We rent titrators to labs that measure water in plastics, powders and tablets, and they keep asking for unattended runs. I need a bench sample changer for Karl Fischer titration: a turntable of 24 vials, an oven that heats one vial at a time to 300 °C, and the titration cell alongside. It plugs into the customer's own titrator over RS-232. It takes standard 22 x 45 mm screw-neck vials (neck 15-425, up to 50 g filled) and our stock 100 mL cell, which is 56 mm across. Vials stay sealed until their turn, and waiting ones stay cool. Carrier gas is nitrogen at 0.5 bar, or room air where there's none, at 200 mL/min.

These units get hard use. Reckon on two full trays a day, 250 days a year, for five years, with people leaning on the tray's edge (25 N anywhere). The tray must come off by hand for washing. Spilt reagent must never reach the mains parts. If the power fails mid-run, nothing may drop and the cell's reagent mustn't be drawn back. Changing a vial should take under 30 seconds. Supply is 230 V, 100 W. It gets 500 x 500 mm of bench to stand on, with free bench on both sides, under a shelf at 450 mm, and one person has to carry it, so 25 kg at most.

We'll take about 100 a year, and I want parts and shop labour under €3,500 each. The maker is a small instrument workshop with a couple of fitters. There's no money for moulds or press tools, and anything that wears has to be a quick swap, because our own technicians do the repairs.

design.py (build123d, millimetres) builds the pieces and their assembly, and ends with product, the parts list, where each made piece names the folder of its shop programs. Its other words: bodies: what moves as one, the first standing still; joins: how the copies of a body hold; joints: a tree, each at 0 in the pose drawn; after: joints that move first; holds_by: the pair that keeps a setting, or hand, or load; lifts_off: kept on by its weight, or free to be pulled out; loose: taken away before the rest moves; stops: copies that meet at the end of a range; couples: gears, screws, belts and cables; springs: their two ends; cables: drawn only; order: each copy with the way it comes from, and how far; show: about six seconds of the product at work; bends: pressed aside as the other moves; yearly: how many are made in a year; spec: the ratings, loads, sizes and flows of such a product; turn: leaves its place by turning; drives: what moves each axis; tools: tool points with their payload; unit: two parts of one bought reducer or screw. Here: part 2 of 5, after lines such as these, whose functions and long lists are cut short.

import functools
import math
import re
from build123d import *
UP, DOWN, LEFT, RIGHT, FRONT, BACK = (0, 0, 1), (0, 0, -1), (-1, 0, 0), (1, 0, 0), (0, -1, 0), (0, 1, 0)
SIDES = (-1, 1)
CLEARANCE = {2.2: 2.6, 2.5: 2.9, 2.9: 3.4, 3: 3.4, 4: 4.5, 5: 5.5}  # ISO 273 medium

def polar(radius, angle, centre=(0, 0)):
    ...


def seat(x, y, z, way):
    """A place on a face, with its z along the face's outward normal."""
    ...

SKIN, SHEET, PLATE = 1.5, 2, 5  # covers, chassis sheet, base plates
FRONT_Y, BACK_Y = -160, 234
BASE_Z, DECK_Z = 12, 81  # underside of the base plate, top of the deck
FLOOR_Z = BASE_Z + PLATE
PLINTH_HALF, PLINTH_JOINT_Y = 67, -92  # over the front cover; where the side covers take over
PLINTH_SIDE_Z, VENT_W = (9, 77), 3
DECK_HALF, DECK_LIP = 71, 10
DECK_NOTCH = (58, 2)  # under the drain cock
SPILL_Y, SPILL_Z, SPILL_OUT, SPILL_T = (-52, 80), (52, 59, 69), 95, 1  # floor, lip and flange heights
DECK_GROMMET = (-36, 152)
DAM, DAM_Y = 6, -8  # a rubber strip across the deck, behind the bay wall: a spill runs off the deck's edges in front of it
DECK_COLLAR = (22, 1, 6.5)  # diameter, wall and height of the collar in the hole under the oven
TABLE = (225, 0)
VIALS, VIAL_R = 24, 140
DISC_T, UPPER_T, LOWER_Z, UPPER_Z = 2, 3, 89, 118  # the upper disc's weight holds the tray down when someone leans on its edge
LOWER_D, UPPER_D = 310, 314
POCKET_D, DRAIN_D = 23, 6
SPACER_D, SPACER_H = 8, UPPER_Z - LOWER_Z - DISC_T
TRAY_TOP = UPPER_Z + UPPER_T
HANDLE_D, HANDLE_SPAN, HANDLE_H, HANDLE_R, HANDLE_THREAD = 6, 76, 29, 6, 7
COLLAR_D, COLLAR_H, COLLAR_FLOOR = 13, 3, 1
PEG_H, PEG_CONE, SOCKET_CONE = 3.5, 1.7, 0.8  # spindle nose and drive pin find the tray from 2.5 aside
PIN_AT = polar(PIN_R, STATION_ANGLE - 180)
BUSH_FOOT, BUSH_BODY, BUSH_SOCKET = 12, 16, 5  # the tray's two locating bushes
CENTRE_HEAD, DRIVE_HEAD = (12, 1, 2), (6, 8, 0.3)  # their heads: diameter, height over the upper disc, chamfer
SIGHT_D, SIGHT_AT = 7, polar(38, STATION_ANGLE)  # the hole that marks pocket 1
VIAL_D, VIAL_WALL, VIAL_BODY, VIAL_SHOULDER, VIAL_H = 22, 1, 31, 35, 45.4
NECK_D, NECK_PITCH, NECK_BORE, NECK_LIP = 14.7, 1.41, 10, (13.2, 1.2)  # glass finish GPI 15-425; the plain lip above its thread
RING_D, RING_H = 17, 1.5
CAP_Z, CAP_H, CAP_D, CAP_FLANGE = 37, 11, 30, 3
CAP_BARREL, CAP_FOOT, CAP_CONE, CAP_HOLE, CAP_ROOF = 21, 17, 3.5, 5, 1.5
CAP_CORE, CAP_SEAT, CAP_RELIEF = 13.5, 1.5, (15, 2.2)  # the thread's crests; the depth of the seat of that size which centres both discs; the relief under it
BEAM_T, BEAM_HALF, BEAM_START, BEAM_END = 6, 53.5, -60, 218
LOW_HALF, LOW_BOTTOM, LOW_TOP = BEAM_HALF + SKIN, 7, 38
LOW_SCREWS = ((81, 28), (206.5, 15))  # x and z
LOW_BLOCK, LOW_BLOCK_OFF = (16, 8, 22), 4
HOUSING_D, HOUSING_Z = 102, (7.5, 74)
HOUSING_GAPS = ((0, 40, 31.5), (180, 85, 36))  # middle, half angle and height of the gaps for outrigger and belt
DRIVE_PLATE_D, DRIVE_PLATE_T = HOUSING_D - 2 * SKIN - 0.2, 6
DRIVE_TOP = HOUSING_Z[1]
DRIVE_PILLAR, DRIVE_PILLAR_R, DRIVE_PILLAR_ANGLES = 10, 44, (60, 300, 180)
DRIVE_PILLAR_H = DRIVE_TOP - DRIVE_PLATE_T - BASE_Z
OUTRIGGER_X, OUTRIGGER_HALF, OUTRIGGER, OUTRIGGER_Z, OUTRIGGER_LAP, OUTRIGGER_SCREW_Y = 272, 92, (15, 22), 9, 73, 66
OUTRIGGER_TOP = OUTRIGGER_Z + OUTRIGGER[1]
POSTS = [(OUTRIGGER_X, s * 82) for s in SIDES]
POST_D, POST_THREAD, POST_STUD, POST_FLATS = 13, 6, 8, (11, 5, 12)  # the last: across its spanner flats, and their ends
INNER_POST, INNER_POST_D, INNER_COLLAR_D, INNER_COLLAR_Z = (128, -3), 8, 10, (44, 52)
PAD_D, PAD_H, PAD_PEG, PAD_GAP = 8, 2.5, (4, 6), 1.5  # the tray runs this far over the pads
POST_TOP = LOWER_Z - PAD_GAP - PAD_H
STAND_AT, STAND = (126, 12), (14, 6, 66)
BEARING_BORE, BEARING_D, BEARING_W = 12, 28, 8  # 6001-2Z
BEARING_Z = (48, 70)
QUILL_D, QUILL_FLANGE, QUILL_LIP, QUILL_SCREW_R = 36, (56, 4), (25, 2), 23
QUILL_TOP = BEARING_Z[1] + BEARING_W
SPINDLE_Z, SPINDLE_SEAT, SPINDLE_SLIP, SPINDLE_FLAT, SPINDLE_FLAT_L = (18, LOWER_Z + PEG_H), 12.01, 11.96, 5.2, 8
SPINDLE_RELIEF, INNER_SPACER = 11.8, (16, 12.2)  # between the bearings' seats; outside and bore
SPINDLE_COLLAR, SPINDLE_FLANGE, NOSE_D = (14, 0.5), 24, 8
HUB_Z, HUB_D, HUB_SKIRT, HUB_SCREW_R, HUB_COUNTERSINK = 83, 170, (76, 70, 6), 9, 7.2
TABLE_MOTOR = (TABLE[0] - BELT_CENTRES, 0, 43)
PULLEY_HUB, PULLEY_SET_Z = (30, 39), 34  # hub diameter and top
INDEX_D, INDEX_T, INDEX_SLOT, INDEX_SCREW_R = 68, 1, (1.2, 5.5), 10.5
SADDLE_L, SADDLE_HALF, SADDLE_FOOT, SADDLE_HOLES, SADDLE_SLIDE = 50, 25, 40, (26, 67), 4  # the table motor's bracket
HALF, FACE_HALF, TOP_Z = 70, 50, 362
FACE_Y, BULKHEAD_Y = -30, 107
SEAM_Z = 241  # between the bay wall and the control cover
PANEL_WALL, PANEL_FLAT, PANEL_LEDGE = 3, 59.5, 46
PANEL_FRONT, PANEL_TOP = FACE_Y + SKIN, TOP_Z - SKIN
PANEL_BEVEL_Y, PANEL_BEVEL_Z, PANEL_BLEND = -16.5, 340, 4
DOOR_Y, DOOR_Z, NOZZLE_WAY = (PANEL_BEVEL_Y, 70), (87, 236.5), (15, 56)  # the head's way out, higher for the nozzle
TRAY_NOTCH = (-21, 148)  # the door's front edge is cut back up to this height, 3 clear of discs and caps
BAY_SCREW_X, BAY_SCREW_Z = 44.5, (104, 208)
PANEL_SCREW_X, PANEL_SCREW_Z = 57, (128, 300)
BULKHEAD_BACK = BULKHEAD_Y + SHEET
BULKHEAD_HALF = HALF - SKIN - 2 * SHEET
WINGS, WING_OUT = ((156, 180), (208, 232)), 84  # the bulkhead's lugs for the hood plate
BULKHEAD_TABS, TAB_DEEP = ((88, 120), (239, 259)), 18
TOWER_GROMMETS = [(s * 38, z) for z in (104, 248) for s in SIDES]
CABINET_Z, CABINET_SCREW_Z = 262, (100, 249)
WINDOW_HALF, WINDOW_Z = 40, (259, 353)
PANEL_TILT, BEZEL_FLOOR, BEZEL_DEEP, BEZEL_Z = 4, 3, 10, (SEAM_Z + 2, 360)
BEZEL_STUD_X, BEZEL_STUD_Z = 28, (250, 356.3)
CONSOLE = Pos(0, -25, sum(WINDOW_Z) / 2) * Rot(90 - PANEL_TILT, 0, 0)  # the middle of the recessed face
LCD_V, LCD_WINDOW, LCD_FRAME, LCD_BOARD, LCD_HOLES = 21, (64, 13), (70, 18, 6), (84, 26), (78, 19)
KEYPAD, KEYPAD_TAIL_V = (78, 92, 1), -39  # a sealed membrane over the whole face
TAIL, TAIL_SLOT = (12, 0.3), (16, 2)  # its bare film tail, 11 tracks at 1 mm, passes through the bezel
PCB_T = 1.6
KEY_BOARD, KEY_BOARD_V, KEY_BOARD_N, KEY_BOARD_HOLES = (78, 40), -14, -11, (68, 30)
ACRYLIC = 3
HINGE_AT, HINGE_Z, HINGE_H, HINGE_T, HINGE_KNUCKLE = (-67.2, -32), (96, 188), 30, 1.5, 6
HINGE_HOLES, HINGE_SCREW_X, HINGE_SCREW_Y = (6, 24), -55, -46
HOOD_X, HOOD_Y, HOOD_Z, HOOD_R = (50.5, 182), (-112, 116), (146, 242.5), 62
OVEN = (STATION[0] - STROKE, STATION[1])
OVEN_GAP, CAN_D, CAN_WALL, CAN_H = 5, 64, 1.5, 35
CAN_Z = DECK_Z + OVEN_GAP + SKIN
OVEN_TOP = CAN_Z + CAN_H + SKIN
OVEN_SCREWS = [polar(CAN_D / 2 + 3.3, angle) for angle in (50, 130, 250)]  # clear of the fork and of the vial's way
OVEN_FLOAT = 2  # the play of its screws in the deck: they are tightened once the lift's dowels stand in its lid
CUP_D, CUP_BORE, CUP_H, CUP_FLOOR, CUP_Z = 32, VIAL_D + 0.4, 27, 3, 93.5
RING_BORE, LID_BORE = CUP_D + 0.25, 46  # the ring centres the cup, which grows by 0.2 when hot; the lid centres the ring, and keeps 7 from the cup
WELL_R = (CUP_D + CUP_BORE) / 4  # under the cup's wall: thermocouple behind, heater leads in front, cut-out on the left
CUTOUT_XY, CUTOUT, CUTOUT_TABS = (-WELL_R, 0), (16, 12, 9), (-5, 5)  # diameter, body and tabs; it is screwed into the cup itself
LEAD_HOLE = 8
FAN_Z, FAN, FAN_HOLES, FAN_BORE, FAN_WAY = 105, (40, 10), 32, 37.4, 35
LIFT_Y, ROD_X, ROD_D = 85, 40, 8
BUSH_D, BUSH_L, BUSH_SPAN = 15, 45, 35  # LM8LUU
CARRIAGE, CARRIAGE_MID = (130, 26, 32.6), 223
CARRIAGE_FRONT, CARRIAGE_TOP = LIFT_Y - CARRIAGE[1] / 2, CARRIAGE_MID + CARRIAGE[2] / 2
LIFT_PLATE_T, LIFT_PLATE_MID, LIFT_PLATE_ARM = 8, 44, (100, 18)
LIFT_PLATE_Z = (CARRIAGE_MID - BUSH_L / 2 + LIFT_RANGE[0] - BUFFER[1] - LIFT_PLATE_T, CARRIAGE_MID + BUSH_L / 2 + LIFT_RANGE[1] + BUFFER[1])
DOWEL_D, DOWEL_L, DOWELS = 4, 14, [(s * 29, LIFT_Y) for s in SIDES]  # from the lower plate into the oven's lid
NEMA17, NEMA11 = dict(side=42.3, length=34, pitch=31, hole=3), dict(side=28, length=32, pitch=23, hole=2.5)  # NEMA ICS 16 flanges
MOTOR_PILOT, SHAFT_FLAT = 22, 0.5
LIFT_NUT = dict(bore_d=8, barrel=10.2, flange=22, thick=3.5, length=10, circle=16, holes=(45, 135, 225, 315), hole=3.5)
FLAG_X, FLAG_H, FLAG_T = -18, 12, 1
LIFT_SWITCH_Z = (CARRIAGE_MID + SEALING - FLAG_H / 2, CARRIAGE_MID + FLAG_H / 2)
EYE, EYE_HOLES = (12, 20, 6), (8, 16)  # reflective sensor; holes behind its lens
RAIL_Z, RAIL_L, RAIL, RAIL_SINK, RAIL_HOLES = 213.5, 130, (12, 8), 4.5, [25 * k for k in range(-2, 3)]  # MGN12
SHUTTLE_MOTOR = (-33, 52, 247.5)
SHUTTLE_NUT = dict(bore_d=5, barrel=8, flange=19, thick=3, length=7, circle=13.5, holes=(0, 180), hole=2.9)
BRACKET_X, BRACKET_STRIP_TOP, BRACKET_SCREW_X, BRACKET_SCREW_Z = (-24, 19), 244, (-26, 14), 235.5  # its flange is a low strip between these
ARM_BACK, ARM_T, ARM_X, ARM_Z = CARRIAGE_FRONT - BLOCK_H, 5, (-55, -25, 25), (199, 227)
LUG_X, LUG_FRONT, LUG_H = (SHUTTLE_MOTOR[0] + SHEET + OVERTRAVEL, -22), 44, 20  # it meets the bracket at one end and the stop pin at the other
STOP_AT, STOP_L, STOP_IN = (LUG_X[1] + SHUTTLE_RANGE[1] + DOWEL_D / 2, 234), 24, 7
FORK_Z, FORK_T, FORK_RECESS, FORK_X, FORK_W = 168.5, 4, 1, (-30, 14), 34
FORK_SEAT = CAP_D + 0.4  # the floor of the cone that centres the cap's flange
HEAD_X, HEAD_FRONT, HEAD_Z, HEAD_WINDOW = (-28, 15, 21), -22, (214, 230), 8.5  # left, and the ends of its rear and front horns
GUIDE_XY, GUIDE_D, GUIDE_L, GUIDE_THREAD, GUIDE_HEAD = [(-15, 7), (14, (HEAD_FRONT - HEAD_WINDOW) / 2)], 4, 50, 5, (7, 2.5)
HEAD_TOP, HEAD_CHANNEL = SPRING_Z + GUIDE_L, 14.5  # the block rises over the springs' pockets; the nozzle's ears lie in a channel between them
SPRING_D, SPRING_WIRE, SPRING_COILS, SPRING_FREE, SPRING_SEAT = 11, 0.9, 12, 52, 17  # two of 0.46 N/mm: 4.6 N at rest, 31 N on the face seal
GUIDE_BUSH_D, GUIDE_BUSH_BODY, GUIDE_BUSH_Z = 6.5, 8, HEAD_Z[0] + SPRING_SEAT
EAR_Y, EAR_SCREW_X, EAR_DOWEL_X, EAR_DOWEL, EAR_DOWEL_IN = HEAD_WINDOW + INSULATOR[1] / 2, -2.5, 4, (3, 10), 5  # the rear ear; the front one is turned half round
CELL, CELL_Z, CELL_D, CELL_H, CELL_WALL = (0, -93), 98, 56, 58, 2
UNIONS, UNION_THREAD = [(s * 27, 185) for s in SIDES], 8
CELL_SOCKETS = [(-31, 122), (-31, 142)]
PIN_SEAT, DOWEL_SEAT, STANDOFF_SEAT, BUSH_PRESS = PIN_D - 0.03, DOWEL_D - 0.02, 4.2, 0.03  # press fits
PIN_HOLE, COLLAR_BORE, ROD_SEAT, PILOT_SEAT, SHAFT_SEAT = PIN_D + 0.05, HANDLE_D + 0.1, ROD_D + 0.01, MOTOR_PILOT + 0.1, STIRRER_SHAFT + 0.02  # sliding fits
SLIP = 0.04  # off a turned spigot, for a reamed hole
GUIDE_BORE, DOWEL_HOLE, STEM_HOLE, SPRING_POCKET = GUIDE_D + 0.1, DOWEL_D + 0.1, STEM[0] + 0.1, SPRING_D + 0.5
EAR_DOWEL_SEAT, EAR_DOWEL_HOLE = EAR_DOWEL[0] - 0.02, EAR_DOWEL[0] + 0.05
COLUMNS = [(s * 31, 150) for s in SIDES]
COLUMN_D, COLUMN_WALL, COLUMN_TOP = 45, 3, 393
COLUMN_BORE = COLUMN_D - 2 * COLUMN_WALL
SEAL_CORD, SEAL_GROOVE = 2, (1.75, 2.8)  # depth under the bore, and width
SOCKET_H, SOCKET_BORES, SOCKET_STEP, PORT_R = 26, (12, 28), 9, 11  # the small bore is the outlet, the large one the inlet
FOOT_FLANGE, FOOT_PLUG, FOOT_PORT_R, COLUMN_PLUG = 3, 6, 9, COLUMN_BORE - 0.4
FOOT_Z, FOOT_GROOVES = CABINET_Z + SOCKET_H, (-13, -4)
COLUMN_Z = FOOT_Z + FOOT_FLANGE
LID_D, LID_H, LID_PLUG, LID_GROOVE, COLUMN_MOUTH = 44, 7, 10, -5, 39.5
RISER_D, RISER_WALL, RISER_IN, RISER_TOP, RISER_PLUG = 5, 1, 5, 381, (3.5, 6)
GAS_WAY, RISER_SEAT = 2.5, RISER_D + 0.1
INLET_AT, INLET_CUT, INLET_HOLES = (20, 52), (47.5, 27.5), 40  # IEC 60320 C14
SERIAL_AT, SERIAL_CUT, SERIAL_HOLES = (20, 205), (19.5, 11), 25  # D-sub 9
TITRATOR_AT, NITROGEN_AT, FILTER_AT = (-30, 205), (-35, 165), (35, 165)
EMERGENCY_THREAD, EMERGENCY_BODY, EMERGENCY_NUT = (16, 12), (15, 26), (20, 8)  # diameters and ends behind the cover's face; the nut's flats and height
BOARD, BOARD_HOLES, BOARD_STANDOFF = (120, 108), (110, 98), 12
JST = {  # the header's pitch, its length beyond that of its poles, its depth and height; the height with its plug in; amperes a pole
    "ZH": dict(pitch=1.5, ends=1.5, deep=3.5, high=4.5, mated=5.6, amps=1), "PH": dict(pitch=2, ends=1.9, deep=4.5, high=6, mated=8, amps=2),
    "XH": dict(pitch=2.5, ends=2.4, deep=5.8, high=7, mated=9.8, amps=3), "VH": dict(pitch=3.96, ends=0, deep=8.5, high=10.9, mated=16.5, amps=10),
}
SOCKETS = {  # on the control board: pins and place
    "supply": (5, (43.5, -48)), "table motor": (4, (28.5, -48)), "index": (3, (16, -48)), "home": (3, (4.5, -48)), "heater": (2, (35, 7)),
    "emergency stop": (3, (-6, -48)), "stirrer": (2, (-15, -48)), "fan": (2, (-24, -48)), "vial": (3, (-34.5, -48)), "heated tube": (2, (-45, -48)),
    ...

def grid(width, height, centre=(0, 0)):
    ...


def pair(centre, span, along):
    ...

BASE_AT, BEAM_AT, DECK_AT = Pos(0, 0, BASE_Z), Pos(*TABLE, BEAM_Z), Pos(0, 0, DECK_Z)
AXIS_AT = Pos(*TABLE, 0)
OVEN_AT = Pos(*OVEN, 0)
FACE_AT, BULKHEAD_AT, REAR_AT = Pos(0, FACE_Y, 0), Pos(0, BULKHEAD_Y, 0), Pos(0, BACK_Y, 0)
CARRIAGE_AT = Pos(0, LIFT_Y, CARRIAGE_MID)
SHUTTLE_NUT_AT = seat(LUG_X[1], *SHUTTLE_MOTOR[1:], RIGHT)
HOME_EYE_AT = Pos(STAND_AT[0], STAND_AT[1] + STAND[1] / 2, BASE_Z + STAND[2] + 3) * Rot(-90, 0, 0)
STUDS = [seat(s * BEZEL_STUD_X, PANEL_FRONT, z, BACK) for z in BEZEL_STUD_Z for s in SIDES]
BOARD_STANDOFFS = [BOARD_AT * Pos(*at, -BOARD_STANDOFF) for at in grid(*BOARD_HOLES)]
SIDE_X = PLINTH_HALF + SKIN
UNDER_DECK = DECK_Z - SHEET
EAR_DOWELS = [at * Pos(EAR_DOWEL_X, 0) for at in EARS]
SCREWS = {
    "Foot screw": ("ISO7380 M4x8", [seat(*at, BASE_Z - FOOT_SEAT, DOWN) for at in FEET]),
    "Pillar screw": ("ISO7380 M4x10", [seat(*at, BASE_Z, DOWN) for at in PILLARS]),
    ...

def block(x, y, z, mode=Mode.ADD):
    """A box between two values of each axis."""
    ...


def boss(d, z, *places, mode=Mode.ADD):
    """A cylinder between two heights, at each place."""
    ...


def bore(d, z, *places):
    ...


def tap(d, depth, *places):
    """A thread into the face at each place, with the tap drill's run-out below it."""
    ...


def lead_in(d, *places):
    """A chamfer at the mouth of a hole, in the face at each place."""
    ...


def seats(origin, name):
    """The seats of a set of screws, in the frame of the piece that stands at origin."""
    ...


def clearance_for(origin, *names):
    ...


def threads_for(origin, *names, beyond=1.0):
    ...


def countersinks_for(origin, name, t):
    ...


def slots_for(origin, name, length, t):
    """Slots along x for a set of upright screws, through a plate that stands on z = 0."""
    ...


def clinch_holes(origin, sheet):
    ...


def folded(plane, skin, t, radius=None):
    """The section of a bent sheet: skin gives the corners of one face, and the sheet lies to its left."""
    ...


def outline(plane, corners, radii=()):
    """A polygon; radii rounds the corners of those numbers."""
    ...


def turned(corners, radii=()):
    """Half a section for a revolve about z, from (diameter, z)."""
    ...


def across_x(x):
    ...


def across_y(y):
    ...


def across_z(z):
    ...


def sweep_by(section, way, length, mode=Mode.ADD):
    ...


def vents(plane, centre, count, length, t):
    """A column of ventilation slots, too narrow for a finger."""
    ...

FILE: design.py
def make_deck():
    with BuildPart() as deck:
        sweep_by(folded(across_y(FRONT_Y), [(DECK_HALF, -DECK_LIP), (DECK_HALF, 0), (-DECK_HALF, 0), (-DECK_HALF, -DECK_LIP)], SHEET), BACK, BACK_Y - SKIN - FRONT_Y)
        through = (0, -SHEET)
        block((-DECK_NOTCH[0] / 2, DECK_NOTCH[0] / 2), (FRONT_Y, FRONT_Y + DECK_NOTCH[1]), through, Mode.SUBTRACT)
        bore(25, through, DECK_GROMMET)
        bore(LEAD_HOLE + 1, through, CELL, *pair(OVEN, 2 * WELL_R, BACK))  # stirrer shaft and oven leads
        bore(DECK_COLLAR[0] + 0.2, through, OVEN_AT * Pos(*CUTOUT_XY))  # for the collar
        bore(3 + OVEN_FLOAT, through, *[OVEN_AT * Pos(*at) for at in OVEN_SCREWS])
        clearance_for(DECK_AT, "Deck screw", "Bulkhead screw", "Bay foot screw", "Eye standoff screw", "Stirrer screw", "Holder screw")
        clinch_holes(DECK_AT, "Deck")
    return deck.part


def make_deck_collar():
    """The oven's cut-out is changed through it; its seam under the deck is welded tight."""
    return tube(*DECK_COLLAR)


def make_front_cover():
    corners = [(-PLINTH_HALF, PLINTH_JOINT_Y), (-PLINTH_HALF, FRONT_Y + 1), (PLINTH_HALF, FRONT_Y + 1), (PLINTH_HALF, PLINTH_JOINT_Y)]
    with BuildPart() as cover:
        sweep_by(folded(Plane.XY, corners, SKIN), UP, UNDER_DECK - BASE_Z - 0.2)
        clearance_for(BASE_AT, "Front cover screw")
        bore(EMERGENCY_THREAD[0] + 0.2, (0, -SKIN), BASE_AT.inverse() * EMERGENCY)
    return cover.part


def plinth_side(side):
    """The sheet of a plinth side, with its outer face on x = 0."""
    with BuildPart() as sheet:
        block((0, -side * SKIN), (PLINTH_JOINT_Y - 1, BACK_Y), PLINTH_SIDE_Z)
        clearance_for(Pos(side * SIDE_X, 0, 0), "Side cover screw")
        vents(Plane.YZ, (165, 48), 5, 50, SKIN)  # beside the supply
    return sheet.part


def make_left_plinth_side():
    return plinth_side(-1)


def make_right_plinth_side():
    with BuildPart() as cover:
        add(plinth_side(1))
        block((0, -SKIN), (-BEAM_HALF - 0.5, BEAM_HALF + 0.5), (0, LOW_TOP - SKIN), Mode.SUBTRACT)  # for beam and belt
        clinch_holes(Pos(SIDE_X, 0, 0), "Right plinth side")
    return cover.part


def make_spill_tray():
    floor, lip, flange = SPILL_Z
    with BuildPart() as tray:
        sweep_by(folded(across_y(SPILL_Y[0]), [(0, flange), (0, floor), (SPILL_OUT - SIDE_X, floor), (SPILL_OUT - SIDE_X, lip)], SPILL_T), BACK, SPILL_Y[1] - SPILL_Y[0])
        clearance_for(Pos(SIDE_X, 0, 0), "Spill tray screw")
    return tray.part


# ---- Table drive ----
def make_beam():
    bar_x = OUTRIGGER_X - TABLE[0]
    with BuildPart() as beam:
        with BuildSketch():
            with Locations(((BEAM_START + BEAM_END) / 2 - TABLE[0], 0)):
                RectangleRounded(BEAM_END - BEAM_START, 2 * BEAM_HALF, 2)
            Circle(DRIVE_PLATE_D / 2)
            with Locations((bar_x, 0)):
                RectangleRounded(OUTRIGGER[0], 2 * OUTRIGGER_LAP - 1, 2)
        extrude(amount=BEAM_T)
        clearance_for(BEAM_AT, "Beam screw", "Drive pillar screw", "Low block screw", "Inner post screw", "Stand screw")
        bore(CLEARANCE[4], (0, BEAM_T), *grid(*SADDLE_HOLES, (TABLE_MOTOR[0] - TABLE[0], 0)))  # for the tips of the saddle's screws
        threads_for(BEAM_AT, "Outrigger screw")
    return beam.part


def make_outrigger():
    wide, high = OUTRIGGER
    with BuildPart() as bar:
        block((-wide / 2, wide / 2), (-OUTRIGGER_HALF, OUTRIGGER_HALF), (0, high))
        block((-wide, wide), (-OUTRIGGER_LAP, OUTRIGGER_LAP), (0, BASE_Z - OUTRIGGER_Z), Mode.SUBTRACT)  # laps over the beam
        bore(POST_THREAD, (0, high), *[(0, y) for _, y in POSTS])  # post above, levelling foot below
        clearance_for(Pos(OUTRIGGER_X, 0, OUTRIGGER_Z), "Outrigger screw")
    return bar.part


def make_post():
    high, root = POST_TOP - OUTRIGGER_TOP, POST_THREAD - 1.4
    with BuildPart() as post:
        revolve(turned([(0, -POST_STUD), (root, -POST_STUD), (POST_THREAD, 0.7 - POST_STUD), (POST_THREAD, -2), (root, -2), (root, 0), (POST_D - 1, 0), (POST_D, 0.5),
                        (POST_D, high - 0.5), (POST_D - 1, high), (0, high)]), Axis.Z)
        bore(PAD_PEG[0], (high, high - PAD_PEG[1] - 1))
        for s in SIDES:
            block((s * POST_FLATS[0] / 2, s * POST_D), (-POST_D, POST_D), POST_FLATS[1:], Mode.SUBTRACT)
    return post.part


def make_inner_post():
    high, (low, top) = POST_TOP - BASE_Z, (z - BASE_Z for z in INNER_COLLAR_Z)
    with BuildPart() as post:
        revolve(turned([(0, 0), (INNER_POST_D - 0.8, 0), (INNER_POST_D, 0.4), (INNER_POST_D, low), (INNER_COLLAR_D, low), (INNER_COLLAR_D, top), (INNER_POST_D, top),
                        (INNER_POST_D, high - 0.4), (INNER_POST_D - 0.8, high), (0, high)]), Axis.Z)
        tap(4, 7.5, seat(0, 0, 0, DOWN))
        bore(PAD_PEG[0], (high, high - PAD_PEG[1] - 1))
    return post.part


def make_post_pad():
    peg, root, deep = PAD_PEG[0] + 0.1, PAD_PEG[0] - 0.4, PAD_PEG[1]  # two rings, pressed in
    with BuildPart() as pad:
        revolve(turned([(0, -deep), (peg - 1, -deep), (peg, 0.5 - deep), (peg, 2 - deep), (root, 2 - deep), (root, -2), (peg, -2), (peg, 0), (PAD_D, 0), (PAD_D, PAD_H - 0.8), (PAD_D - 1.6, PAD_H), (0, PAD_H)]), Axis.Z)
    return pad.part


def make_sensor_stand():
    wide, thick, high = STAND
    origin = Pos(*STAND_AT, BASE_Z)
    with BuildPart() as stand:
        block((-wide / 2, wide / 2), (-thick / 2, thick / 2), (0, high))
        threads_for(origin, "Stand screw", "Home eye screw")
    return stand.part


def make_low_block():
    wide, thick, high = LOW_BLOCK
    with BuildPart() as piece:
        block((-wide / 2, wide / 2), (-thick / 2, thick / 2), (0, high))
        tap(3, 6, seat(-LOW_BLOCK_OFF, 0, 0, DOWN))
        tap(3, thick, *[seat(LOW_BLOCK_OFF, thick / 2, z - BASE_Z, BACK) for _, z in LOW_SCREWS])
    return piece.part


def make_low_cover():
    start, top = SIDE_X + 0.2 - TABLE[0], (LOW_TOP, LOW_TOP - SKIN)
    with BuildPart() as cover:
        sweep_by(folded(across_x(start), [(LOW_HALF, LOW_BOTTOM), (LOW_HALF, LOW_TOP), (-LOW_HALF, LOW_TOP), (-LOW_HALF, LOW_BOTTOM)], SKIN), RIGHT, -start)
        bore(HOUSING_D + 0.6, top)
        bore(INNER_COLLAR_D + 1, top, (INNER_POST[0] - TABLE[0], INNER_POST[1]))
        x, y = STAND_AT[0] - TABLE[0], STAND_AT[1]
        block((x - STAND[0] / 2 - 0.5, x + STAND[0] / 2 + 0.5), (y - STAND[1] / 2 - 0.5, y + STAND[1] / 2 + 5), top, Mode.SUBTRACT)  # stand and its lead
        clearance_for(AXIS_AT, "Low cover screw")
    return cover.part


def make_drive_housing():
    low, high = HOUSING_Z
    with BuildPart() as housing:
        boss(HOUSING_D, HOUSING_Z)
        bore(HOUSING_D - 2 * SKIN, HOUSING_Z)
        for middle, half, top in HOUSING_GAPS:
            sweep_by(outline(across_z(low), [(0, 0), *[polar(2 * HOUSING_D, middle + k * half / 2) for k in range(-2, 3)]]), UP, top - low, Mode.SUBTRACT)
        clearance_for(AXIS_AT, "Housing screw")
    return housing.part


def make_drive_pillar():
    half = DRIVE_PILLAR / 2
    with BuildPart() as pillar:
        block((-half, half), (-half, half), (0, DRIVE_PILLAR_H))
        tap(4, 7.5, seat(0, 0, 0, DOWN), seat(0, 0, DRIVE_PILLAR_H, UP))
        tap(3, DRIVE_PILLAR, *[seat(half, 0, at.position.Z - BASE_Z, RIGHT) for at in SCREWS["Index switch screw"][1]])
    return pillar.part


def make_drive_plate():
    origin = Pos(*TABLE, DRIVE_TOP - DRIVE_PLATE_T)
    with BuildPart() as plate:
        boss(DRIVE_PLATE_D, (0, DRIVE_PLATE_T))
        bore(QUILL_D + 0.4, (0, DRIVE_PLATE_T))
        clearance_for(origin, "Drive plate screw")
        threads_for(origin, "Quill screw", "Housing screw")
    return plate.part


def make_quill():
    """The spindle's bearing housing: one bore takes both bearings, down to a lip."""
    (flange, thick), (lip, lip_t) = QUILL_FLANGE, QUILL_LIP
    floor = BEARING_Z[0] - QUILL_TOP
    with BuildPart() as quill:
        revolve(turned([(lip, floor - lip_t), (QUILL_D - 1.6, floor - lip_t), (QUILL_D, floor - lip_t + 0.8), (QUILL_D, -thick), (flange, -thick), (flange, -0.5), (flange - 1, 0),
                        (BEARING_D + 1, 0), (BEARING_D, -0.5), (BEARING_D, floor), (lip, floor)]), Axis.Z)
        clearance_for(Pos(*TABLE, QUILL_TOP), "Quill screw")
    return quill.part


def make_bearing_spacer():
    high, outside = BEARING_Z[1] - BEARING_Z[0] - BEARING_W, BEARING_D - 0.2
    with BuildPart() as spacer:
        revolve(turned([(QUILL_LIP[0], 0), (outside, 0), (outside, high - 0.3), (outside - 0.6, high), (QUILL_LIP[0], high)]), Axis.Z)
    return spacer.part


def make_inner_spacer():
    """The lower bearing is pressed on to this shoulder."""
    return make_ring(*INNER_SPACER, BEARING_Z[1] - BEARING_Z[0] - BEARING_W)


def make_bearing_cap():
    with BuildPart() as cap:
        boss(QUILL_FLANGE[0], (0, SHEET))
        bore(QUILL_LIP[0], (0, SHEET))
        clearance_for(Pos(*TABLE, QUILL_TOP), "Quill screw")
    return cap.part


def make_spindle():
    """Its flange carries the hub, and its nose centres hub and tray."""
    (low, high), (collar, step), nose = SPINDLE_Z, SPINDLE_COLLAR, NOSE_D - SLIP
    groove = BEARING_Z[0] - 1.1  # DIN 471 12 x 1
    with BuildPart() as spindle:
        revolve(turned([(0, low), (SPINDLE_SLIP - 1.6, low), (SPINDLE_SLIP, low + 0.8), (SPINDLE_SLIP, groove), (11.5, groove), (11.5, BEARING_Z[0]), (SPINDLE_SEAT, BEARING_Z[0]),
                        (SPINDLE_SEAT, BEARING_Z[0] + BEARING_W), (SPINDLE_RELIEF, BEARING_Z[0] + BEARING_W), (SPINDLE_RELIEF, BEARING_Z[1]), (SPINDLE_SEAT, BEARING_Z[1]),
                        (SPINDLE_SEAT, QUILL_TOP), (collar, QUILL_TOP), (collar, QUILL_TOP + step), (SPINDLE_FLANGE, QUILL_TOP + step), (SPINDLE_FLANGE, HUB_Z),
                        (nose, HUB_Z), (nose, high - PEG_CONE), (nose - 2 * PEG_CONE, high), (0, high)]), Axis.Z)
        block((-BEARING_BORE, BEARING_BORE), (SPINDLE_FLAT, BEARING_BORE), (PULLEY_SET_Z - SPINDLE_FLAT_L / 2, PULLEY_SET_Z + SPINDLE_FLAT_L / 2), Mode.SUBTRACT)  # for the pulley's set screw
        threads_for(AXIS_AT, "Hub screw")
    return spindle.part


def make_hub():
    """Carries the tray; its skirt keeps spills out of the bearings."""
    (outside, skirt, deep), thick, edge = HUB_SKIRT, LOWER_Z - HUB_Z, 0.5
    with BuildPart() as hub:
        revolve(turned([(NOSE_D + 1, 0), (skirt, 0), (skirt, edge - deep), (skirt + 2 * edge, -deep), (outside - 2 * edge, -deep), (outside, edge - deep), (outside, 0),
                        (HUB_D - 2 * edge, 0), (HUB_D, edge), (HUB_D, thick - 1), (HUB_D - 2, thick), (NOSE_D, thick), (NOSE_D, 0.5)]), Axis.Z)
        bore(PIN_SEAT, (0, thick), PIN_AT)
        lead_in(PIN_SEAT, seat(*PIN_AT, thick, UP))
        with Locations(*[(at.position.X, at.position.Y, thick) for at in seats(AXIS_AT, "Hub screw")]):
            CounterSinkHole(CLEARANCE[3] / 2, HUB_COUNTERSINK / 2, thick, 90)
    return hub.part


def make_index_wheel():
    wide, deep = INDEX_SLOT
    with BuildPart() as wheel:
        with BuildSketch():
            Circle(INDEX_D / 2)
            Circle(BEARING_BORE / 2 + 0.1, mode=Mode.SUBTRACT)
            with PolarLocations(INDEX_D / 2, VIALS):
                Rectangle(2 * deep, wide, mode=Mode.SUBTRACT)
        extrude(amount=INDEX_T)
        clearance_for(Pos(*TABLE, PULLEY_HUB[1]), "Index screw")
    return wheel.part


def make_motor_saddle():
    high = TABLE_MOTOR[2] - FLOOR_Z
    origin = Pos(*TABLE_MOTOR[:2], FLOOR_Z)
    side = [(-SADDLE_FOOT, 0), (SHEET - SADDLE_HALF, 0), (SHEET - SADDLE_HALF, high - SHEET)]
    with BuildPart() as saddle:
        sweep_by(folded(across_x(-SADDLE_L / 2), side + [(-y, z) for y, z in side[::-1]], SHEET), RIGHT, SADDLE_L)
        bore(MOTOR_PILOT + 0.3, (high, high - SHEET))
        clearance_for(origin, "Table motor screw")
        slots_for(origin, "Saddle screw", SADDLE_SLIDE, SHEET)  # the belt is tightened from above
    return saddle.part


# ---- Tray and vials ----
def make_lower_disc():
    with BuildPart() as disc:
        with BuildSketch():
            Circle(LOWER_D / 2)
            with PolarLocations(VIAL_R, VIALS):
                Circle(DRAIN_D / 2, mode=Mode.SUBTRACT)
        extrude(amount=DISC_T)
        bore(BUSH_FOOT, (0, DISC_T), (0, 0), PIN_AT)
        bore(SIGHT_D, (0, DISC_T), (STAND_AT[0] - TABLE[0], HOME_EYE_AT.position.Y + EYE[2] / 2))  # home mark
        countersinks_for(Pos(*TABLE, LOWER_Z), "Lower disc screw", DISC_T)  # nothing stands out under the tray
    return disc.part


def make_upper_disc():
    with BuildPart() as disc:
        with BuildSketch():
            Circle(UPPER_D / 2)
            Circle(CENTRE_HEAD[0] / 2 + 1, mode=Mode.SUBTRACT)
            with PolarLocations(VIAL_R, VIALS):
                Circle(POCKET_D / 2, mode=Mode.SUBTRACT)
        extrude(amount=UPPER_T)
        bore(DRIVE_HEAD[0] + 4, (0, UPPER_T), PIN_AT)
        bore(SIGHT_D, (0, UPPER_T), SIGHT_AT)
        clearance_for(Pos(*TABLE, UPPER_Z), "Upper disc screw", "Handle screw")
    return disc.part


def make_disc_spacer():
    with BuildPart() as spacer:
        boss(SPACER_D, (0, SPACER_H))
        chamfer(spacer.edges().filter_by(GeomType.CIRCLE), 0.4)
        tap(3, 7, seat(0, 0, 0, DOWN), seat(0, 0, SPACER_H, UP))
    return spacer.part


def tray_bush(socket, head, proud, bevel):
    """Clamped between the discs; its socket takes a peg of the hub."""
    foot, shoulder, top = BUSH_FOOT - SLIP, DISC_T + SPACER_H, TRAY_TOP - LOWER_Z + proud
    with BuildPart() as bush:
        revolve(turned([(socket + 2 * SOCKET_CONE, 0), (foot - 0.6, 0), (foot, 0.3), (foot, DISC_T), (BUSH_BODY, DISC_T), (BUSH_BODY, shoulder), (head, shoulder), (head, top - bevel), (head - 2 * bevel, top),
                        (0, top), (0, BUSH_SOCKET), (socket, BUSH_SOCKET), (socket, SOCKET_CONE)]), Axis.Z)
    return bush.part


def make_centre_bush():
    return tray_bush(NOSE_D, *CENTRE_HEAD)


def make_drive_bush():
    return tray_bush(PIN_HOLE, *DRIVE_HEAD)


def make_handle():
    half = HANDLE_SPAN / 2
    with BuildPart() as handle:
        with BuildLine(Plane.YZ) as path:
            FilletPolyline((-half, 0), (-half, HANDLE_H), (half, HANDLE_H), (half, 0), radius=HANDLE_R)
        with BuildSketch(Plane.XY):
            with Locations((0, -half)):
                Circle(HANDLE_D / 2)
        sweep(path=path.line)
        tap(4, HANDLE_THREAD, *[seat(0, s * half, 0, DOWN) for s in SIDES])
    return handle.part


def make_handle_collar():
    with BuildPart() as collar:
        revolve(turned([(CLEARANCE[4], 0), (COLLAR_D, 0), (COLLAR_D, COLLAR_H - 1), (COLLAR_D - 2, COLLAR_H), (CLEARANCE[4], COLLAR_H)]), Axis.Z)
        bore(COLLAR_BORE, (COLLAR_FLOOR, COLLAR_H))  # the handle's end clamps its floor
    return collar.part


def make_cap():
    """The fork carries the vial by this flange; the nozzle enters by the hole."""
    under, roof, (relief, run_out) = CAP_H - CAP_FLANGE, CAP_H - CAP_ROOF, CAP_RELIEF
    rim = roof - CAP_SEAT
    with BuildPart() as cap:
        revolve(turned([(NECK_D, 0), (CAP_FOOT, 0), (CAP_BARREL, CAP_CONE), (CAP_BARREL, under), (CAP_D, under), (CAP_D, CAP_H), (CAP_HOLE + 1.6, CAP_H), (CAP_HOLE, CAP_H - 0.8),
                        (CAP_HOLE, roof), (CAP_CORE, roof), (CAP_CORE, rim), (relief, rim), (relief, rim - run_out), (NECK_D, rim - run_out)], {5: 1}), Axis.Z)
    return cap.part


def make_vial_ring():
    with BuildPart() as ring:
        boss(RING_D, (0, RING_H))
        bore(NECK_D + 0.2, (0, RING_H))
    return ring.part

# ---- Tower ----
def side_panel():
    """The right-hand shell before its openings: bevelled at top and front, with a ledge under the dark covers."""
    inner, front, top, slant = HALF - PANEL_WALL, PANEL_FRONT + PANEL_WALL, PANEL_TOP - PANEL_WALL, 1.2
    with BuildPart() as room:
        sweep_by(outline(across_y(front), [(0, DECK_Z + 3), (inner, DECK_Z + 3), (inner, PANEL_BEVEL_Z - slant), (PANEL_FLAT - 2, top), (0, top)]), BACK, BULKHEAD_Y - PANEL_WALL - front)
        sweep_by(outline(Plane.XY, [(0, front), (PANEL_FLAT - slant, front), (inner, PANEL_BEVEL_Y + slant), (inner, BULKHEAD_Y), (0, BULKHEAD_Y)]), UP, TOP_Z, Mode.INTERSECT)
    with BuildPart() as panel:
        sweep_by(outline(across_y(PANEL_FRONT), [(PANEL_LEDGE, DECK_Z), (HALF, DECK_Z), (HALF, PANEL_BEVEL_Z), (PANEL_FLAT, PANEL_TOP), (PANEL_LEDGE, PANEL_TOP)], {2: PANEL_BLEND, 3: PANEL_BLEND}),
                 BACK, BULKHEAD_Y - PANEL_FRONT)
        sweep_by(outline(Plane.XY, [(0, PANEL_FRONT), (PANEL_FLAT, PANEL_FRONT), (HALF, PANEL_BEVEL_Y), (HALF, BULKHEAD_Y), (0, BULKHEAD_Y)], {1: PANEL_BLEND}), UP, TOP_Z, Mode.INTERSECT)
        sweep_by(outline(across_x(PANEL_LEDGE), [(PANEL_FRONT, DECK_Z), (BULKHEAD_Y, DECK_Z), (BULKHEAD_Y, PANEL_TOP), (PANEL_FRONT, PANEL_TOP)], {3: SKIN + 0.2}), RIGHT, HALF, Mode.INTERSECT)
        add(room.part, mode=Mode.SUBTRACT)
        block((0, PANEL_FLAT + 1), (front, BULKHEAD_Y - PANEL_WALL), (DECK_Z, DECK_Z + 3), Mode.SUBTRACT)
        block((0, inner), (DAM_Y - DAM / 2 - 0.5, DAM_Y + DAM / 2 + 0.5), (DECK_Z, DECK_Z + 3), Mode.SUBTRACT)  # for the dam's end
        block((0, FACE_HALF + 1), (BULKHEAD_Y - PANEL_WALL, BULKHEAD_Y), (DECK_Z, top), Mode.SUBTRACT)
        for z in BAY_SCREW_Z:  # pads for the brass inserts
            block((BAY_SCREW_X - 4.5, FACE_HALF + 2), (PANEL_FRONT, PANEL_FRONT + 7), (z - 5, z + 5))
            bore(4, (0, -5.5), seat(BAY_SCREW_X, PANEL_FRONT, z, FRONT))
        for z in PANEL_SCREW_Z:
            block((PANEL_SCREW_X - 5, inner), (BULKHEAD_Y - 7, BULKHEAD_Y), (z - 5, z + 5))
            bore(4, (0, -5.5), seat(PANEL_SCREW_X, BULKHEAD_Y, z, BACK))
        x, _, z = SCREWS["Shelf screw"][1][1].position
        block((0, x + 4), (BULKHEAD_Y - PANEL_WALL, BULKHEAD_Y), (z - 4, z + 4), Mode.SUBTRACT)  # room for that screw's nut
    return panel.part


def make_left_side_panel():
    with BuildPart() as panel:
        add(mirror(side_panel(), Plane.YZ, mode=Mode.PRIVATE))
        for z in [z + h for z in HINGE_Z for h in HINGE_HOLES]:
            block((-PANEL_FLAT, HINGE_SCREW_X + 4.5), (PANEL_FRONT, PANEL_FRONT + 7), (z - 4.5, z + 4.5))
            bore(4, (0, -5.5), seat(HINGE_SCREW_X, PANEL_FRONT, z, FRONT))
    return panel.part


def make_right_side_panel():
    wall = (HALF - PANEL_WALL - 4, HALF)
    with BuildPart() as panel:
        add(side_panel())
        block(wall, DOOR_Y, DOOR_Z, Mode.SUBTRACT)
        block((PANEL_FLAT, HALF), (TRAY_NOTCH[0], DOOR_Y[0]), (DOOR_Z[0], TRAY_NOTCH[1]), Mode.SUBTRACT)
        block((HALF - 1, HALF + 3), (DOOR_Y[0] + 2, BULKHEAD_Y - 15), (DOOR_Z[1], HOOD_Z[1] - ACRYLIC))  # a ledge under the hood's top
        block((wall[0], HALF + 3), NOZZLE_WAY, (DOOR_Z[1], HOOD_Z[1] - ACRYLIC), Mode.SUBTRACT)
    return panel.part


def make_bulkhead():
    """The tower's back wall: it carries the lift in front and the control board behind."""
    tab_x, foot, through = HALF - SKIN, (24, 50), (0, -SHEET)
    edge = [(BULKHEAD_HALF, DECK_Z + 2 * SHEET), (BULKHEAD_HALF, PANEL_BEVEL_Z), (PANEL_FLAT - 4, TOP_Z - 3.5)]
    with BuildPart() as wall:
        sweep_by(outline(Plane.XZ, edge + [(-x, z) for x, z in edge[::-1]]), BACK, SHEET)
        block((SHEET - foot[0], foot[0] - SHEET), (0, SHEET), (DECK_Z + 0.5, DECK_Z + 2 * SHEET))
        for s in SIDES:
            sweep_by(folded(across_x(s * foot[0]), [(-TAB_DEEP, DECK_Z), (SHEET, DECK_Z), (SHEET, DECK_Z + 8)], SHEET), (s, 0, 0), foot[1] - foot[0])
        for low, high in BULKHEAD_TABS:
            sweep_by(folded(across_z(low), [(-tab_x, TAB_DEEP), (-tab_x, 0), (tab_x, 0), (tab_x, TAB_DEEP)], SHEET), UP, high - low)
        for z in WINGS:
            block((0, WING_OUT), (0, SHEET), z)
        bore(FAN_WAY, through, seat(0, 0, FAN_Z, FRONT))
        bore(16, through, *[seat(x, 0, z, FRONT) for x, z in TOWER_GROMMETS])
        bore(STANDOFF_SEAT, through, *[BULKHEAD_AT.inverse() * at * Rot(180, 0, 0) for at in BOARD_STANDOFFS])
        for z in LIFT_SWITCH_Z:
            block((FLAG_X - 6.4, FLAG_X + 6.4), (0, SHEET), (z - 3.4, z + 3.4), Mode.SUBTRACT)
        clearance_for(BULKHEAD_AT, "Side panel screw", "Lift plate screw", "Shield screw", "Lift switch screw")
        clinch_holes(BULKHEAD_AT, "Bulkhead")
    return wall.part


def make_bay_wall():
    foot, bend = PANEL_LEDGE - 0.4, DECK_Z + 2 * SKIN  # its foot shuts the bay from one side panel to the other
    with BuildPart() as wall:
        block((-FACE_HALF, FACE_HALF), (0, SKIN), (bend, SEAM_Z - 0.5))
        sweep_by(folded(across_x(-foot), [(0, bend + 5), (0, DECK_Z), (TAB_DEEP, DECK_Z)], SKIN), RIGHT, 2 * foot)
        bore(UNION_THREAD + 0.2, (0, -SKIN), *[seat(x, 0, z, FRONT) for x, z in UNIONS + CELL_SOCKETS])
        clearance_for(FACE_AT, "Bay wall screw")
        clinch_holes(FACE_AT, "Bay wall")
    return wall.part


def make_control_cover():
    back = BULKHEAD_BACK + SKIN - FACE_Y
    with BuildPart() as cover:
        sweep_by(folded(across_x(-FACE_HALF), [(back, TOP_Z - 20), (back, TOP_Z), (0, TOP_Z), (0, SEAM_Z + 0.5)], SKIN), RIGHT, 2 * FACE_HALF)
        block((-WINDOW_HALF, WINDOW_HALF), (0, SKIN), WINDOW_Z, Mode.SUBTRACT)
        clearance_for(FACE_AT, "Control cover screw")
    return cover.part


def make_bezel():
    """The recessed, tilted face for display and keypad, about its own middle. Its deep rim is studded to the cover above and below; its tongue hooks behind the bay wall."""
    flat = CONSOLE.inverse() * Pos(0, PANEL_FRONT, 0)
    half, (low, high), studs = PANEL_LEDGE - 1, BEZEL_Z, [Pos(0, -PANEL_FRONT, 0) * at for at in STUDS]
    with BuildPart() as rim:
        sweep_by(outline(across_x(-half), [(0, low), (BEZEL_DEEP, low), (BEZEL_DEEP, high), (1, high), (0, high - 1)]), RIGHT, 2 * half)
        block((-36, 36), (0, 2.5), (SEAM_Z - 5, low))
        block((-WINDOW_HALF, WINDOW_HALF), (0, BEZEL_DEEP), WINDOW_Z, Mode.SUBTRACT)
        bore(CLEARANCE[3], (0, BEZEL_DEEP), *studs)
        bore(5, (0, 1.2), *studs)  # for the studs' welds
        for s in SIDES:
            block((s * (BEZEL_STUD_X - 2.5), s * (BEZEL_STUD_X + 2.5)), (0, 1.2), (BEZEL_STUD_Z[1], high), Mode.SUBTRACT)
    with BuildPart() as bezel:
        add(flat * rim.part)
        reach = (WINDOW_Z[1] - WINDOW_Z[0]) / 2 + 0.5
        block((-WINDOW_HALF - 1, WINDOW_HALF + 1), (-reach, reach), (0, -BEZEL_FLOOR))
        with BuildSketch():
            with Locations((0, LCD_V)):
                RectangleRounded(*LCD_WINDOW, 0.8)
            with Locations((0, KEYPAD_TAIL_V)):
                SlotOverall(*TAIL_SLOT)
        extrude(amount=-BEZEL_FLOOR, mode=Mode.SUBTRACT)
        for holes, d, pilot, end in ((grid(*LCD_HOLES, (0, LCD_V)), 5.5, 1.7, -BEZEL_FLOOR - LCD_FRAME[2]), (grid(*KEY_BOARD_HOLES, (0, KEY_BOARD_V)), 7, 2.3, KEY_BOARD_N + PCB_T)):
            boss(d, (-BEZEL_FLOOR, end), *holes)
            bore(pilot, (end, end + 7.2), *holes)
    return bezel.part


def bare_board(size, holes):
    with BuildPart() as board:
        with BuildSketch():
            Rectangle(*size)
        extrude(amount=PCB_T)
        bore(3.2, (0, PCB_T), *grid(*holes))
    return board.part


def make_key_board():
    return bare_board(KEY_BOARD, KEY_BOARD_HOLES)


def make_control_board():
    with BuildPart() as board:
        add(bare_board(BOARD, BOARD_HOLES))
        bore(1.7, (0, PCB_T), *pair(SOCKETS["heater"][1], JST["VH"]["pitch"], RIGHT))  # for the posts of the JST VH header
    return board.part


# ---- Rear cabinet ----
def make_rear_panel():
    """Back wall and column shelf in one sheet."""
    tab_x, front, through = HALF - SKIN, BULKHEAD_BACK - BACK_Y, (0, -SKIN)
    half, tabs = tab_x - 2 * SKIN, (DECK_Z + 2, CABINET_Z - 6)
    on_back = lambda *places: [seat(x, 0, z, BACK) for x, z in places]
    with BuildPart() as panel:
        sweep_by(folded(across_x(-half), [(-SKIN, BASE_Z), (-SKIN, CABINET_Z - SKIN), (front, CABINET_Z - SKIN), (front, CABINET_Z + 15)][::-1], SKIN), RIGHT, 2 * half)
        block((-tab_x, tab_x), (front + 5, -5), (CABINET_Z - SKIN, CABINET_Z))
        block((-PLINTH_HALF, PLINTH_HALF), (-SKIN, 0), (BASE_Z, UNDER_DECK))
        sweep_by(folded(across_z(tabs[0]), [(tab_x, -TAB_DEEP), (tab_x, 0), (-tab_x, 0), (-tab_x, -TAB_DEEP)], SKIN), UP, tabs[1] - tabs[0])
        for (x, z), (wide, high) in ((INLET_AT, INLET_CUT), (SERIAL_AT, SERIAL_CUT)):
            block((x - wide / 2, x + wide / 2), through, (z - high / 2, z + high / 2), Mode.SUBTRACT)
        bore(UNION_THREAD + 0.2, through, *on_back(TITRATOR_AT, NITROGEN_AT, FILTER_AT))
        vents(Plane.XZ, (0, 118), 6, 80, SKIN)
        with BuildSketch(across_z(CABINET_Z)):  # for each column's two barbs and relief valve
            with Locations(*[(x, y - BACK_Y) for x, y in COLUMNS]):
                SlotCenterToCenter(2 * PORT_R, 11)
        extrude(amount=-SKIN, mode=Mode.SUBTRACT)
        clearance_for(REAR_AT, "Shelf screw", "Rear panel screw", "Column screw", "Serial screw")
        clinch_holes(REAR_AT, "Rear panel")
    return panel.part


def make_cabinet_side():
    """The same sheet on both sides, about the middle between its screws."""
    origin = Pos(HALF, (BULKHEAD_Y + BACK_Y) / 2, 0)
    half = (BACK_Y - BULKHEAD_Y) / 2
    with BuildPart() as cover:
        block((-SKIN, 0), (SHEET + 0.2 - half, half), (DECK_Z, CABINET_Z))
        clearance_for(origin, "Cabinet screw")
        vents(Plane.YZ, (0, 212), 7, 60, SKIN)
    return cover.part


def make_column_socket():
    """Gas enters the foot from the step between its two bores, and comes back into the small one."""
    (small, large), step = SOCKET_BORES, SOCKET_H - SOCKET_STEP
    with BuildPart() as socket:
        revolve(turned([(0, 0), (COLUMN_D, 0), (COLUMN_D, SOCKET_H), (large + 1.2, SOCKET_H), (large, SOCKET_H - 1.2), (large, step), (small + 1.2, step), (small, step - 1.2),
                        (small, step - SOCKET_STEP), (0, step - SOCKET_STEP)]), Axis.Z)
        ports = [(k * PORT_R, 0) for k in (-1, 0, 1)]  # in, out, relief valve
        tap(5, 5, *[seat(*at, 0, DOWN) for at in ports])
        bore(GAS_WAY, (0, step), *ports)
        threads_for(Pos(*COLUMNS[0], CABINET_Z), "Column screw")
    return socket.part


def seal_groove(bore_d, land, z):
    """The corners of an O-ring's groove in a plug, going up."""
    root, half = bore_d - 2 * SEAL_GROOVE[0], SEAL_GROOVE[1] / 2
    return [(land, z - half), (root, z - half), (root, z + half), (land, z + half)]


def make_column_foot():
    (small, large), top = (d - 0.2 for d in SOCKET_BORES), FOOT_FLANGE + FOOT_PLUG
    step, tip = 1 - SOCKET_STEP, 1 - 2 * SOCKET_STEP
    with BuildPart() as foot:
        revolve(turned([(0, tip), (small - 1.2, tip), (small, tip + 0.6), *seal_groove(SOCKET_BORES[0], small, FOOT_GROOVES[0]), (small, step), (large - 1.2, step), (large, step + 0.6),
                        *seal_groove(SOCKET_BORES[1], large, FOOT_GROOVES[1]), (large, 0), (COLUMN_D, 0), (COLUMN_D, FOOT_FLANGE), (COLUMN_PLUG, FOOT_FLANGE), (COLUMN_PLUG, top - 1),
                        (COLUMN_PLUG - 2, top), (0, top)]), Axis.Z)
        bore(GAS_WAY, (tip, top), (0, 0), *pair((0, 0), 2 * FOOT_PORT_R, RIGHT))
        bore(RISER_SEAT, (top, top - RISER_IN))
    return foot.part


def tube(d, wall, length):
    with BuildPart() as piece:
        boss(d, (0, length))
        bore(d - 2 * wall, (0, length))
    return piece.part


def make_column_tube():
    """Its mouth is bored and chamfered for the lid's O-ring."""
    high, seat_z = COLUMN_TOP - COLUMN_Z, COLUMN_TOP - COLUMN_Z - LID_PLUG - 1
    with BuildPart() as column:
        revolve(turned([(COLUMN_BORE, 0), (COLUMN_D, 0), (COLUMN_D, high), (COLUMN_MOUTH + 1.2, high), (COLUMN_MOUTH, high - 1.2), (COLUMN_MOUTH, seat_z), (COLUMN_BORE, seat_z)]), Axis.Z)
    return column.part


def make_riser():
    """Brings the gas back from the top of the filling, so that both ports lie below; a felt plug keeps beads and dust out of it."""
    return tube(RISER_D, RISER_WALL, RISER_TOP - (COLUMN_Z + FOOT_PLUG - RISER_IN))


def make_column_lid():
    plug = COLUMN_MOUTH - 0.3
    with BuildPart() as lid:
        revolve(turned([(0, -LID_PLUG), (plug - 1.2, -LID_PLUG), (plug, 0.6 - LID_PLUG), *seal_groove(COLUMN_MOUTH, plug, LID_GROOVE), (plug, 0), (LID_D, 0), (LID_D, LID_H - 1),
                        (LID_D - 2, LID_H), (0, LID_H)]), Axis.Z)
    return lid.part


# ---- Oven ----
def oven_plate():
    """The outline that floor and lid share: the can's end, with an ear for each screw."""
    with BuildSketch() as plate:
        Circle(CAN_D / 2 + 0.5)
        with Locations(*OVEN_SCREWS):
            Circle(4.2)
    return plate.sketch


def make_oven_floor():
    with BuildPart() as floor:
        extrude(oven_plate(), amount=SKIN)
        bore(LEAD_HOLE, (0, SKIN), *pair((0, 0), 2 * WELL_R, BACK))
        bore(CUTOUT[0] + 3, (0, SKIN), CUTOUT_XY)
        clearance_for(OVEN_AT * Pos(0, 0, CAN_Z - SKIN), "Oven foot screw")
    return floor.part


def make_oven_lid():
    """Its bore centres the cup, and its tongue takes the lift's two dowels: so the vial stands under the needles."""
    (left, y), (right, _) = dowels = [(x - OVEN[0], y - OVEN[1]) for x, y in DOWELS]
    edge = 6
    with BuildPart() as lid:
        extrude(oven_plate(), amount=SKIN)
        sweep_by(outline(Plane.XY, [(-22, 10), (right + edge, 10), (right + edge, y + edge), (left - edge, y + edge), (left - edge, y - edge)], {2: 4, 3: 4, 4: 4}), UP, SKIN)
        bore(LID_BORE, (0, SKIN))
        bore(DOWEL_HOLE, (0, SKIN), *dowels)
        clearance_for(OVEN_AT * Pos(0, 0, OVEN_TOP - SKIN), "Oven lid screw")
    return lid.part


def make_oven_can():
    return tube(CAN_D, CAN_WALL, CAN_H)


def make_oven_cup():
    with BuildPart() as cup:
        revolve(turned([(0, 0), (CUP_D - 1, 0), (CUP_D, 0.5), (CUP_D, CUP_H - 0.5), (CUP_D - 1, CUP_H), (CUP_BORE + 2, CUP_H), (CUP_BORE, CUP_H - 1), (CUP_BORE, CUP_FLOOR), (0, CUP_FLOOR)]), Axis.Z)
        tap(3, 6, seat(0, WELL_R, 0, DOWN), seat(*CUTOUT_XY, 0, DOWN))  # for thermocouple and cut-out
    return cup.part


# ---- Lift ----
def make_lift_plate():
    """The same plate serves as foot and head of the lift; the motor stands on the upper one."""
    origin = Pos(0, LIFT_Y, LIFT_PLATE_Z[1])
    with BuildPart() as plate:
        with BuildSketch() as cross:
            Rectangle(LIFT_PLATE_MID, 2 * (BULKHEAD_Y - LIFT_Y))
            Rectangle(*LIFT_PLATE_ARM)
            fillet(cross.vertices().filter_by(lambda v: abs(v.X) < ROD_X and abs(v.Y) < LIFT_PLATE_ARM[1]), 5.5)
        extrude(amount=LIFT_PLATE_T)
        bore(PILOT_SEAT, (0, LIFT_PLATE_T))
        bore(ROD_SEAT, (0, LIFT_PLATE_T), *pair((0, 0), 2 * ROD_X, RIGHT))
        lead_in(ROD_SEAT, *[seat(s * ROD_X, 0, 0, DOWN) for s in SIDES])
        bore(DOWEL_SEAT, (0, LIFT_PLATE_T), *[(x, 0) for x, _ in DOWELS])
        clearance_for(origin, "Lift motor screw")
        threads_for(origin, "Lift plate screw", "Rod set screw")
    return plate.part


def make_carriage():
    wide, deep, high = CARRIAGE
    with BuildPart() as carriage:
        Box(wide, deep, high)
        bore(BUSH_D, (-high, high), *pair((0, 0), 2 * ROD_X, RIGHT))
        bore(LIFT_NUT["barrel"] + 0.2, (-high, high))
        lead_in(BUSH_D, *[seat(s * ROD_X, 0, high / 2, UP) for s in SIDES])
        lead_in(LIFT_NUT["barrel"] + 0.2, seat(0, 0, high / 2, UP))
        bore(DOWEL_SEAT, (0, -STOP_IN - 1), seat(STOP_AT[0], -deep / 2, STOP_AT[1] - CARRIAGE_MID, FRONT))
        threads_for(CARRIAGE_AT, "Lift nut screw", "Shuttle bracket screw", "Shuttle eye screw", "Flag screw")
        threads_for(CARRIAGE_AT, "Rail screw", beyond=0.8)
    return carriage.part


def make_lift_flag():
    back, tip = CARRIAGE[1] / 2, BULKHEAD_Y - LIFT_Y - 1
    with BuildPart() as flag:
        sweep_by(folded(across_z(-FLAG_H / 2), [(FLAG_X - FLAG_T / 2, tip), (FLAG_X - FLAG_T / 2, back), (FLAG_X + 30, back)], FLAG_T), UP, FLAG_H)
        clearance_for(CARRIAGE_AT, "Flag screw")
    return flag.part


def make_shuttle_bracket():
    origin = Pos(*SHUTTLE_MOTOR)
    back, half, (tall, end) = CARRIAGE_FRONT - SHUTTLE_MOTOR[1], NEMA11["side"] / 2 + 2, (x - SHUTTLE_MOTOR[0] for x in BRACKET_X)
    with BuildPart() as bracket:
        sweep_by(folded(across_z(-half), [(end, back), (0, back), (0, -half)], SHEET), UP, 2 * half)
        block((tall, end), (back - SHEET, back), (BRACKET_STRIP_TOP - SHUTTLE_MOTOR[2], half), Mode.SUBTRACT)  # under the lift's upper plate
        bore(MOTOR_PILOT + 0.3, (0, SHEET), seat(0, 0, 0, RIGHT))
        clearance_for(origin, "Shuttle bracket screw", "Shuttle motor screw")
    return bracket.part


# ---- Shuttle and head ----
def make_shuttle_arm():
    origin = Pos(0, ARM_BACK, RAIL_Z)
    (left, step, right), (low, high), under, top = ARM_X, (z - RAIL_Z for z in ARM_Z), HEAD_Z[0] - RAIL_Z, SHUTTLE_MOTOR[2] + LUG_H / 2 - RAIL_Z
    corners = [(left, low), (step, low), (step, under), (right, under), (right, high), (LUG_X[1], high), (LUG_X[1], top), (LUG_X[0], top), (LUG_X[0], high), (left, high)]
    with BuildPart() as arm:
        sweep_by(outline(Plane.XZ, corners, dict.fromkeys((2, 5, 8), 4.5)), FRONT, ARM_T)
        block(LUG_X, (0, LUG_FRONT - ARM_BACK), (top - LUG_H, top))  # the lug for the nut
        bore(SHUTTLE_NUT["barrel"] + 0.2, (0, LUG_X[0] - LUG_X[1]), origin.inverse() * SHUTTLE_NUT_AT)
        clearance_for(origin, "Arm screw")
        countersinks_for(origin, "Head screw", ARM_T)
        threads_for(origin, "Shuttle nut screw", beyond=3)
    return arm.part


def make_head_block():
    """About the nozzle's axis, from its underside. The nozzle hangs in its window, on two dowels."""
    origin = OVEN_AT * Pos(0, 0, HEAD_Z[0])
    (left, rear_horn, front_horn), back, high, half = HEAD_X, ARM_BACK - ARM_T - OVEN[1], HEAD_TOP - HEAD_Z[0], HEAD_WINDOW
    floor = HEAD_Z[1] - HEAD_Z[0]
    corners = [(left, -2), (-8, HEAD_FRONT), (front_horn, HEAD_FRONT), (front_horn, -half), (-half, -half), (-half, half), (rear_horn, half), (rear_horn, back), (left, back)]
    with BuildPart() as head:
        sweep_by(outline(Plane.XY, corners, {2: 4, 4: 3.5, 5: 3.5}), UP, high)
        block((-HEAD_CHANNEL / 2, HEAD_CHANNEL / 2), (HEAD_FRONT, back), (floor, high), Mode.SUBTRACT)
        bore(GUIDE_BUSH_D, (0, high), *GUIDE_XY)
        bore(SPRING_POCKET, (0, SPRING_SEAT), *GUIDE_XY)
        bore(EAR_DOWEL_SEAT, (floor, floor - EAR_DOWEL_IN - 1), *EAR_DOWELS)
        threads_for(origin, "Nozzle screw")
        threads_for(origin, "Head screw", beyond=3)
    return head.part


def make_guide_bush():
    """About its shoulder, which is pressed up against the floor of the spring's pocket; it runs on down inside the spring."""
    high, low, seat_d, edge = HEAD_TOP - GUIDE_BUSH_Z, 0.5 - SPRING_SEAT, GUIDE_BUSH_D + BUSH_PRESS, 0.3
    with BuildPart() as bush:
        revolve(turned([(GUIDE_BORE, low), (GUIDE_BUSH_BODY, low), (GUIDE_BUSH_BODY, 0), (seat_d, 0), (seat_d, high - edge), (seat_d - 2 * edge, high),
                        (GUIDE_BORE + 2 * edge, high), (GUIDE_BORE, high - edge)]), Axis.Z)
    return bush.part


def make_fork():
    origin, half, slot = OVEN_AT * Pos(0, 0, FORK_Z), FORK_W / 2, VIAL_D / 2 + 0.7
    with BuildPart() as fork:
        with BuildSketch() as prongs:
            with Locations((sum(FORK_X) / 2, 0)):
                RectangleRounded(FORK_X[1] - FORK_X[0], FORK_W, 2)
            with Locations((FORK_X[1], 0)):
                SlotCenterToCenter(2 * FORK_X[1], 2 * slot, mode=Mode.SUBTRACT)
            fillet(prongs.vertices().filter_by(lambda v: v.X > FORK_X[1] - 0.1 and abs(v.Y) < slot + 0.1), 1.5)
        extrude(amount=FORK_T)
        revolve(turned([(0, FORK_T - FORK_RECESS), (FORK_SEAT, FORK_T - FORK_RECESS), (FORK_SEAT + 2 * FORK_RECESS, FORK_T), (0, FORK_T)]), Axis.Z, mode=Mode.SUBTRACT)
        countersinks_for(origin, "Fork screw", FORK_T)
    return fork.part
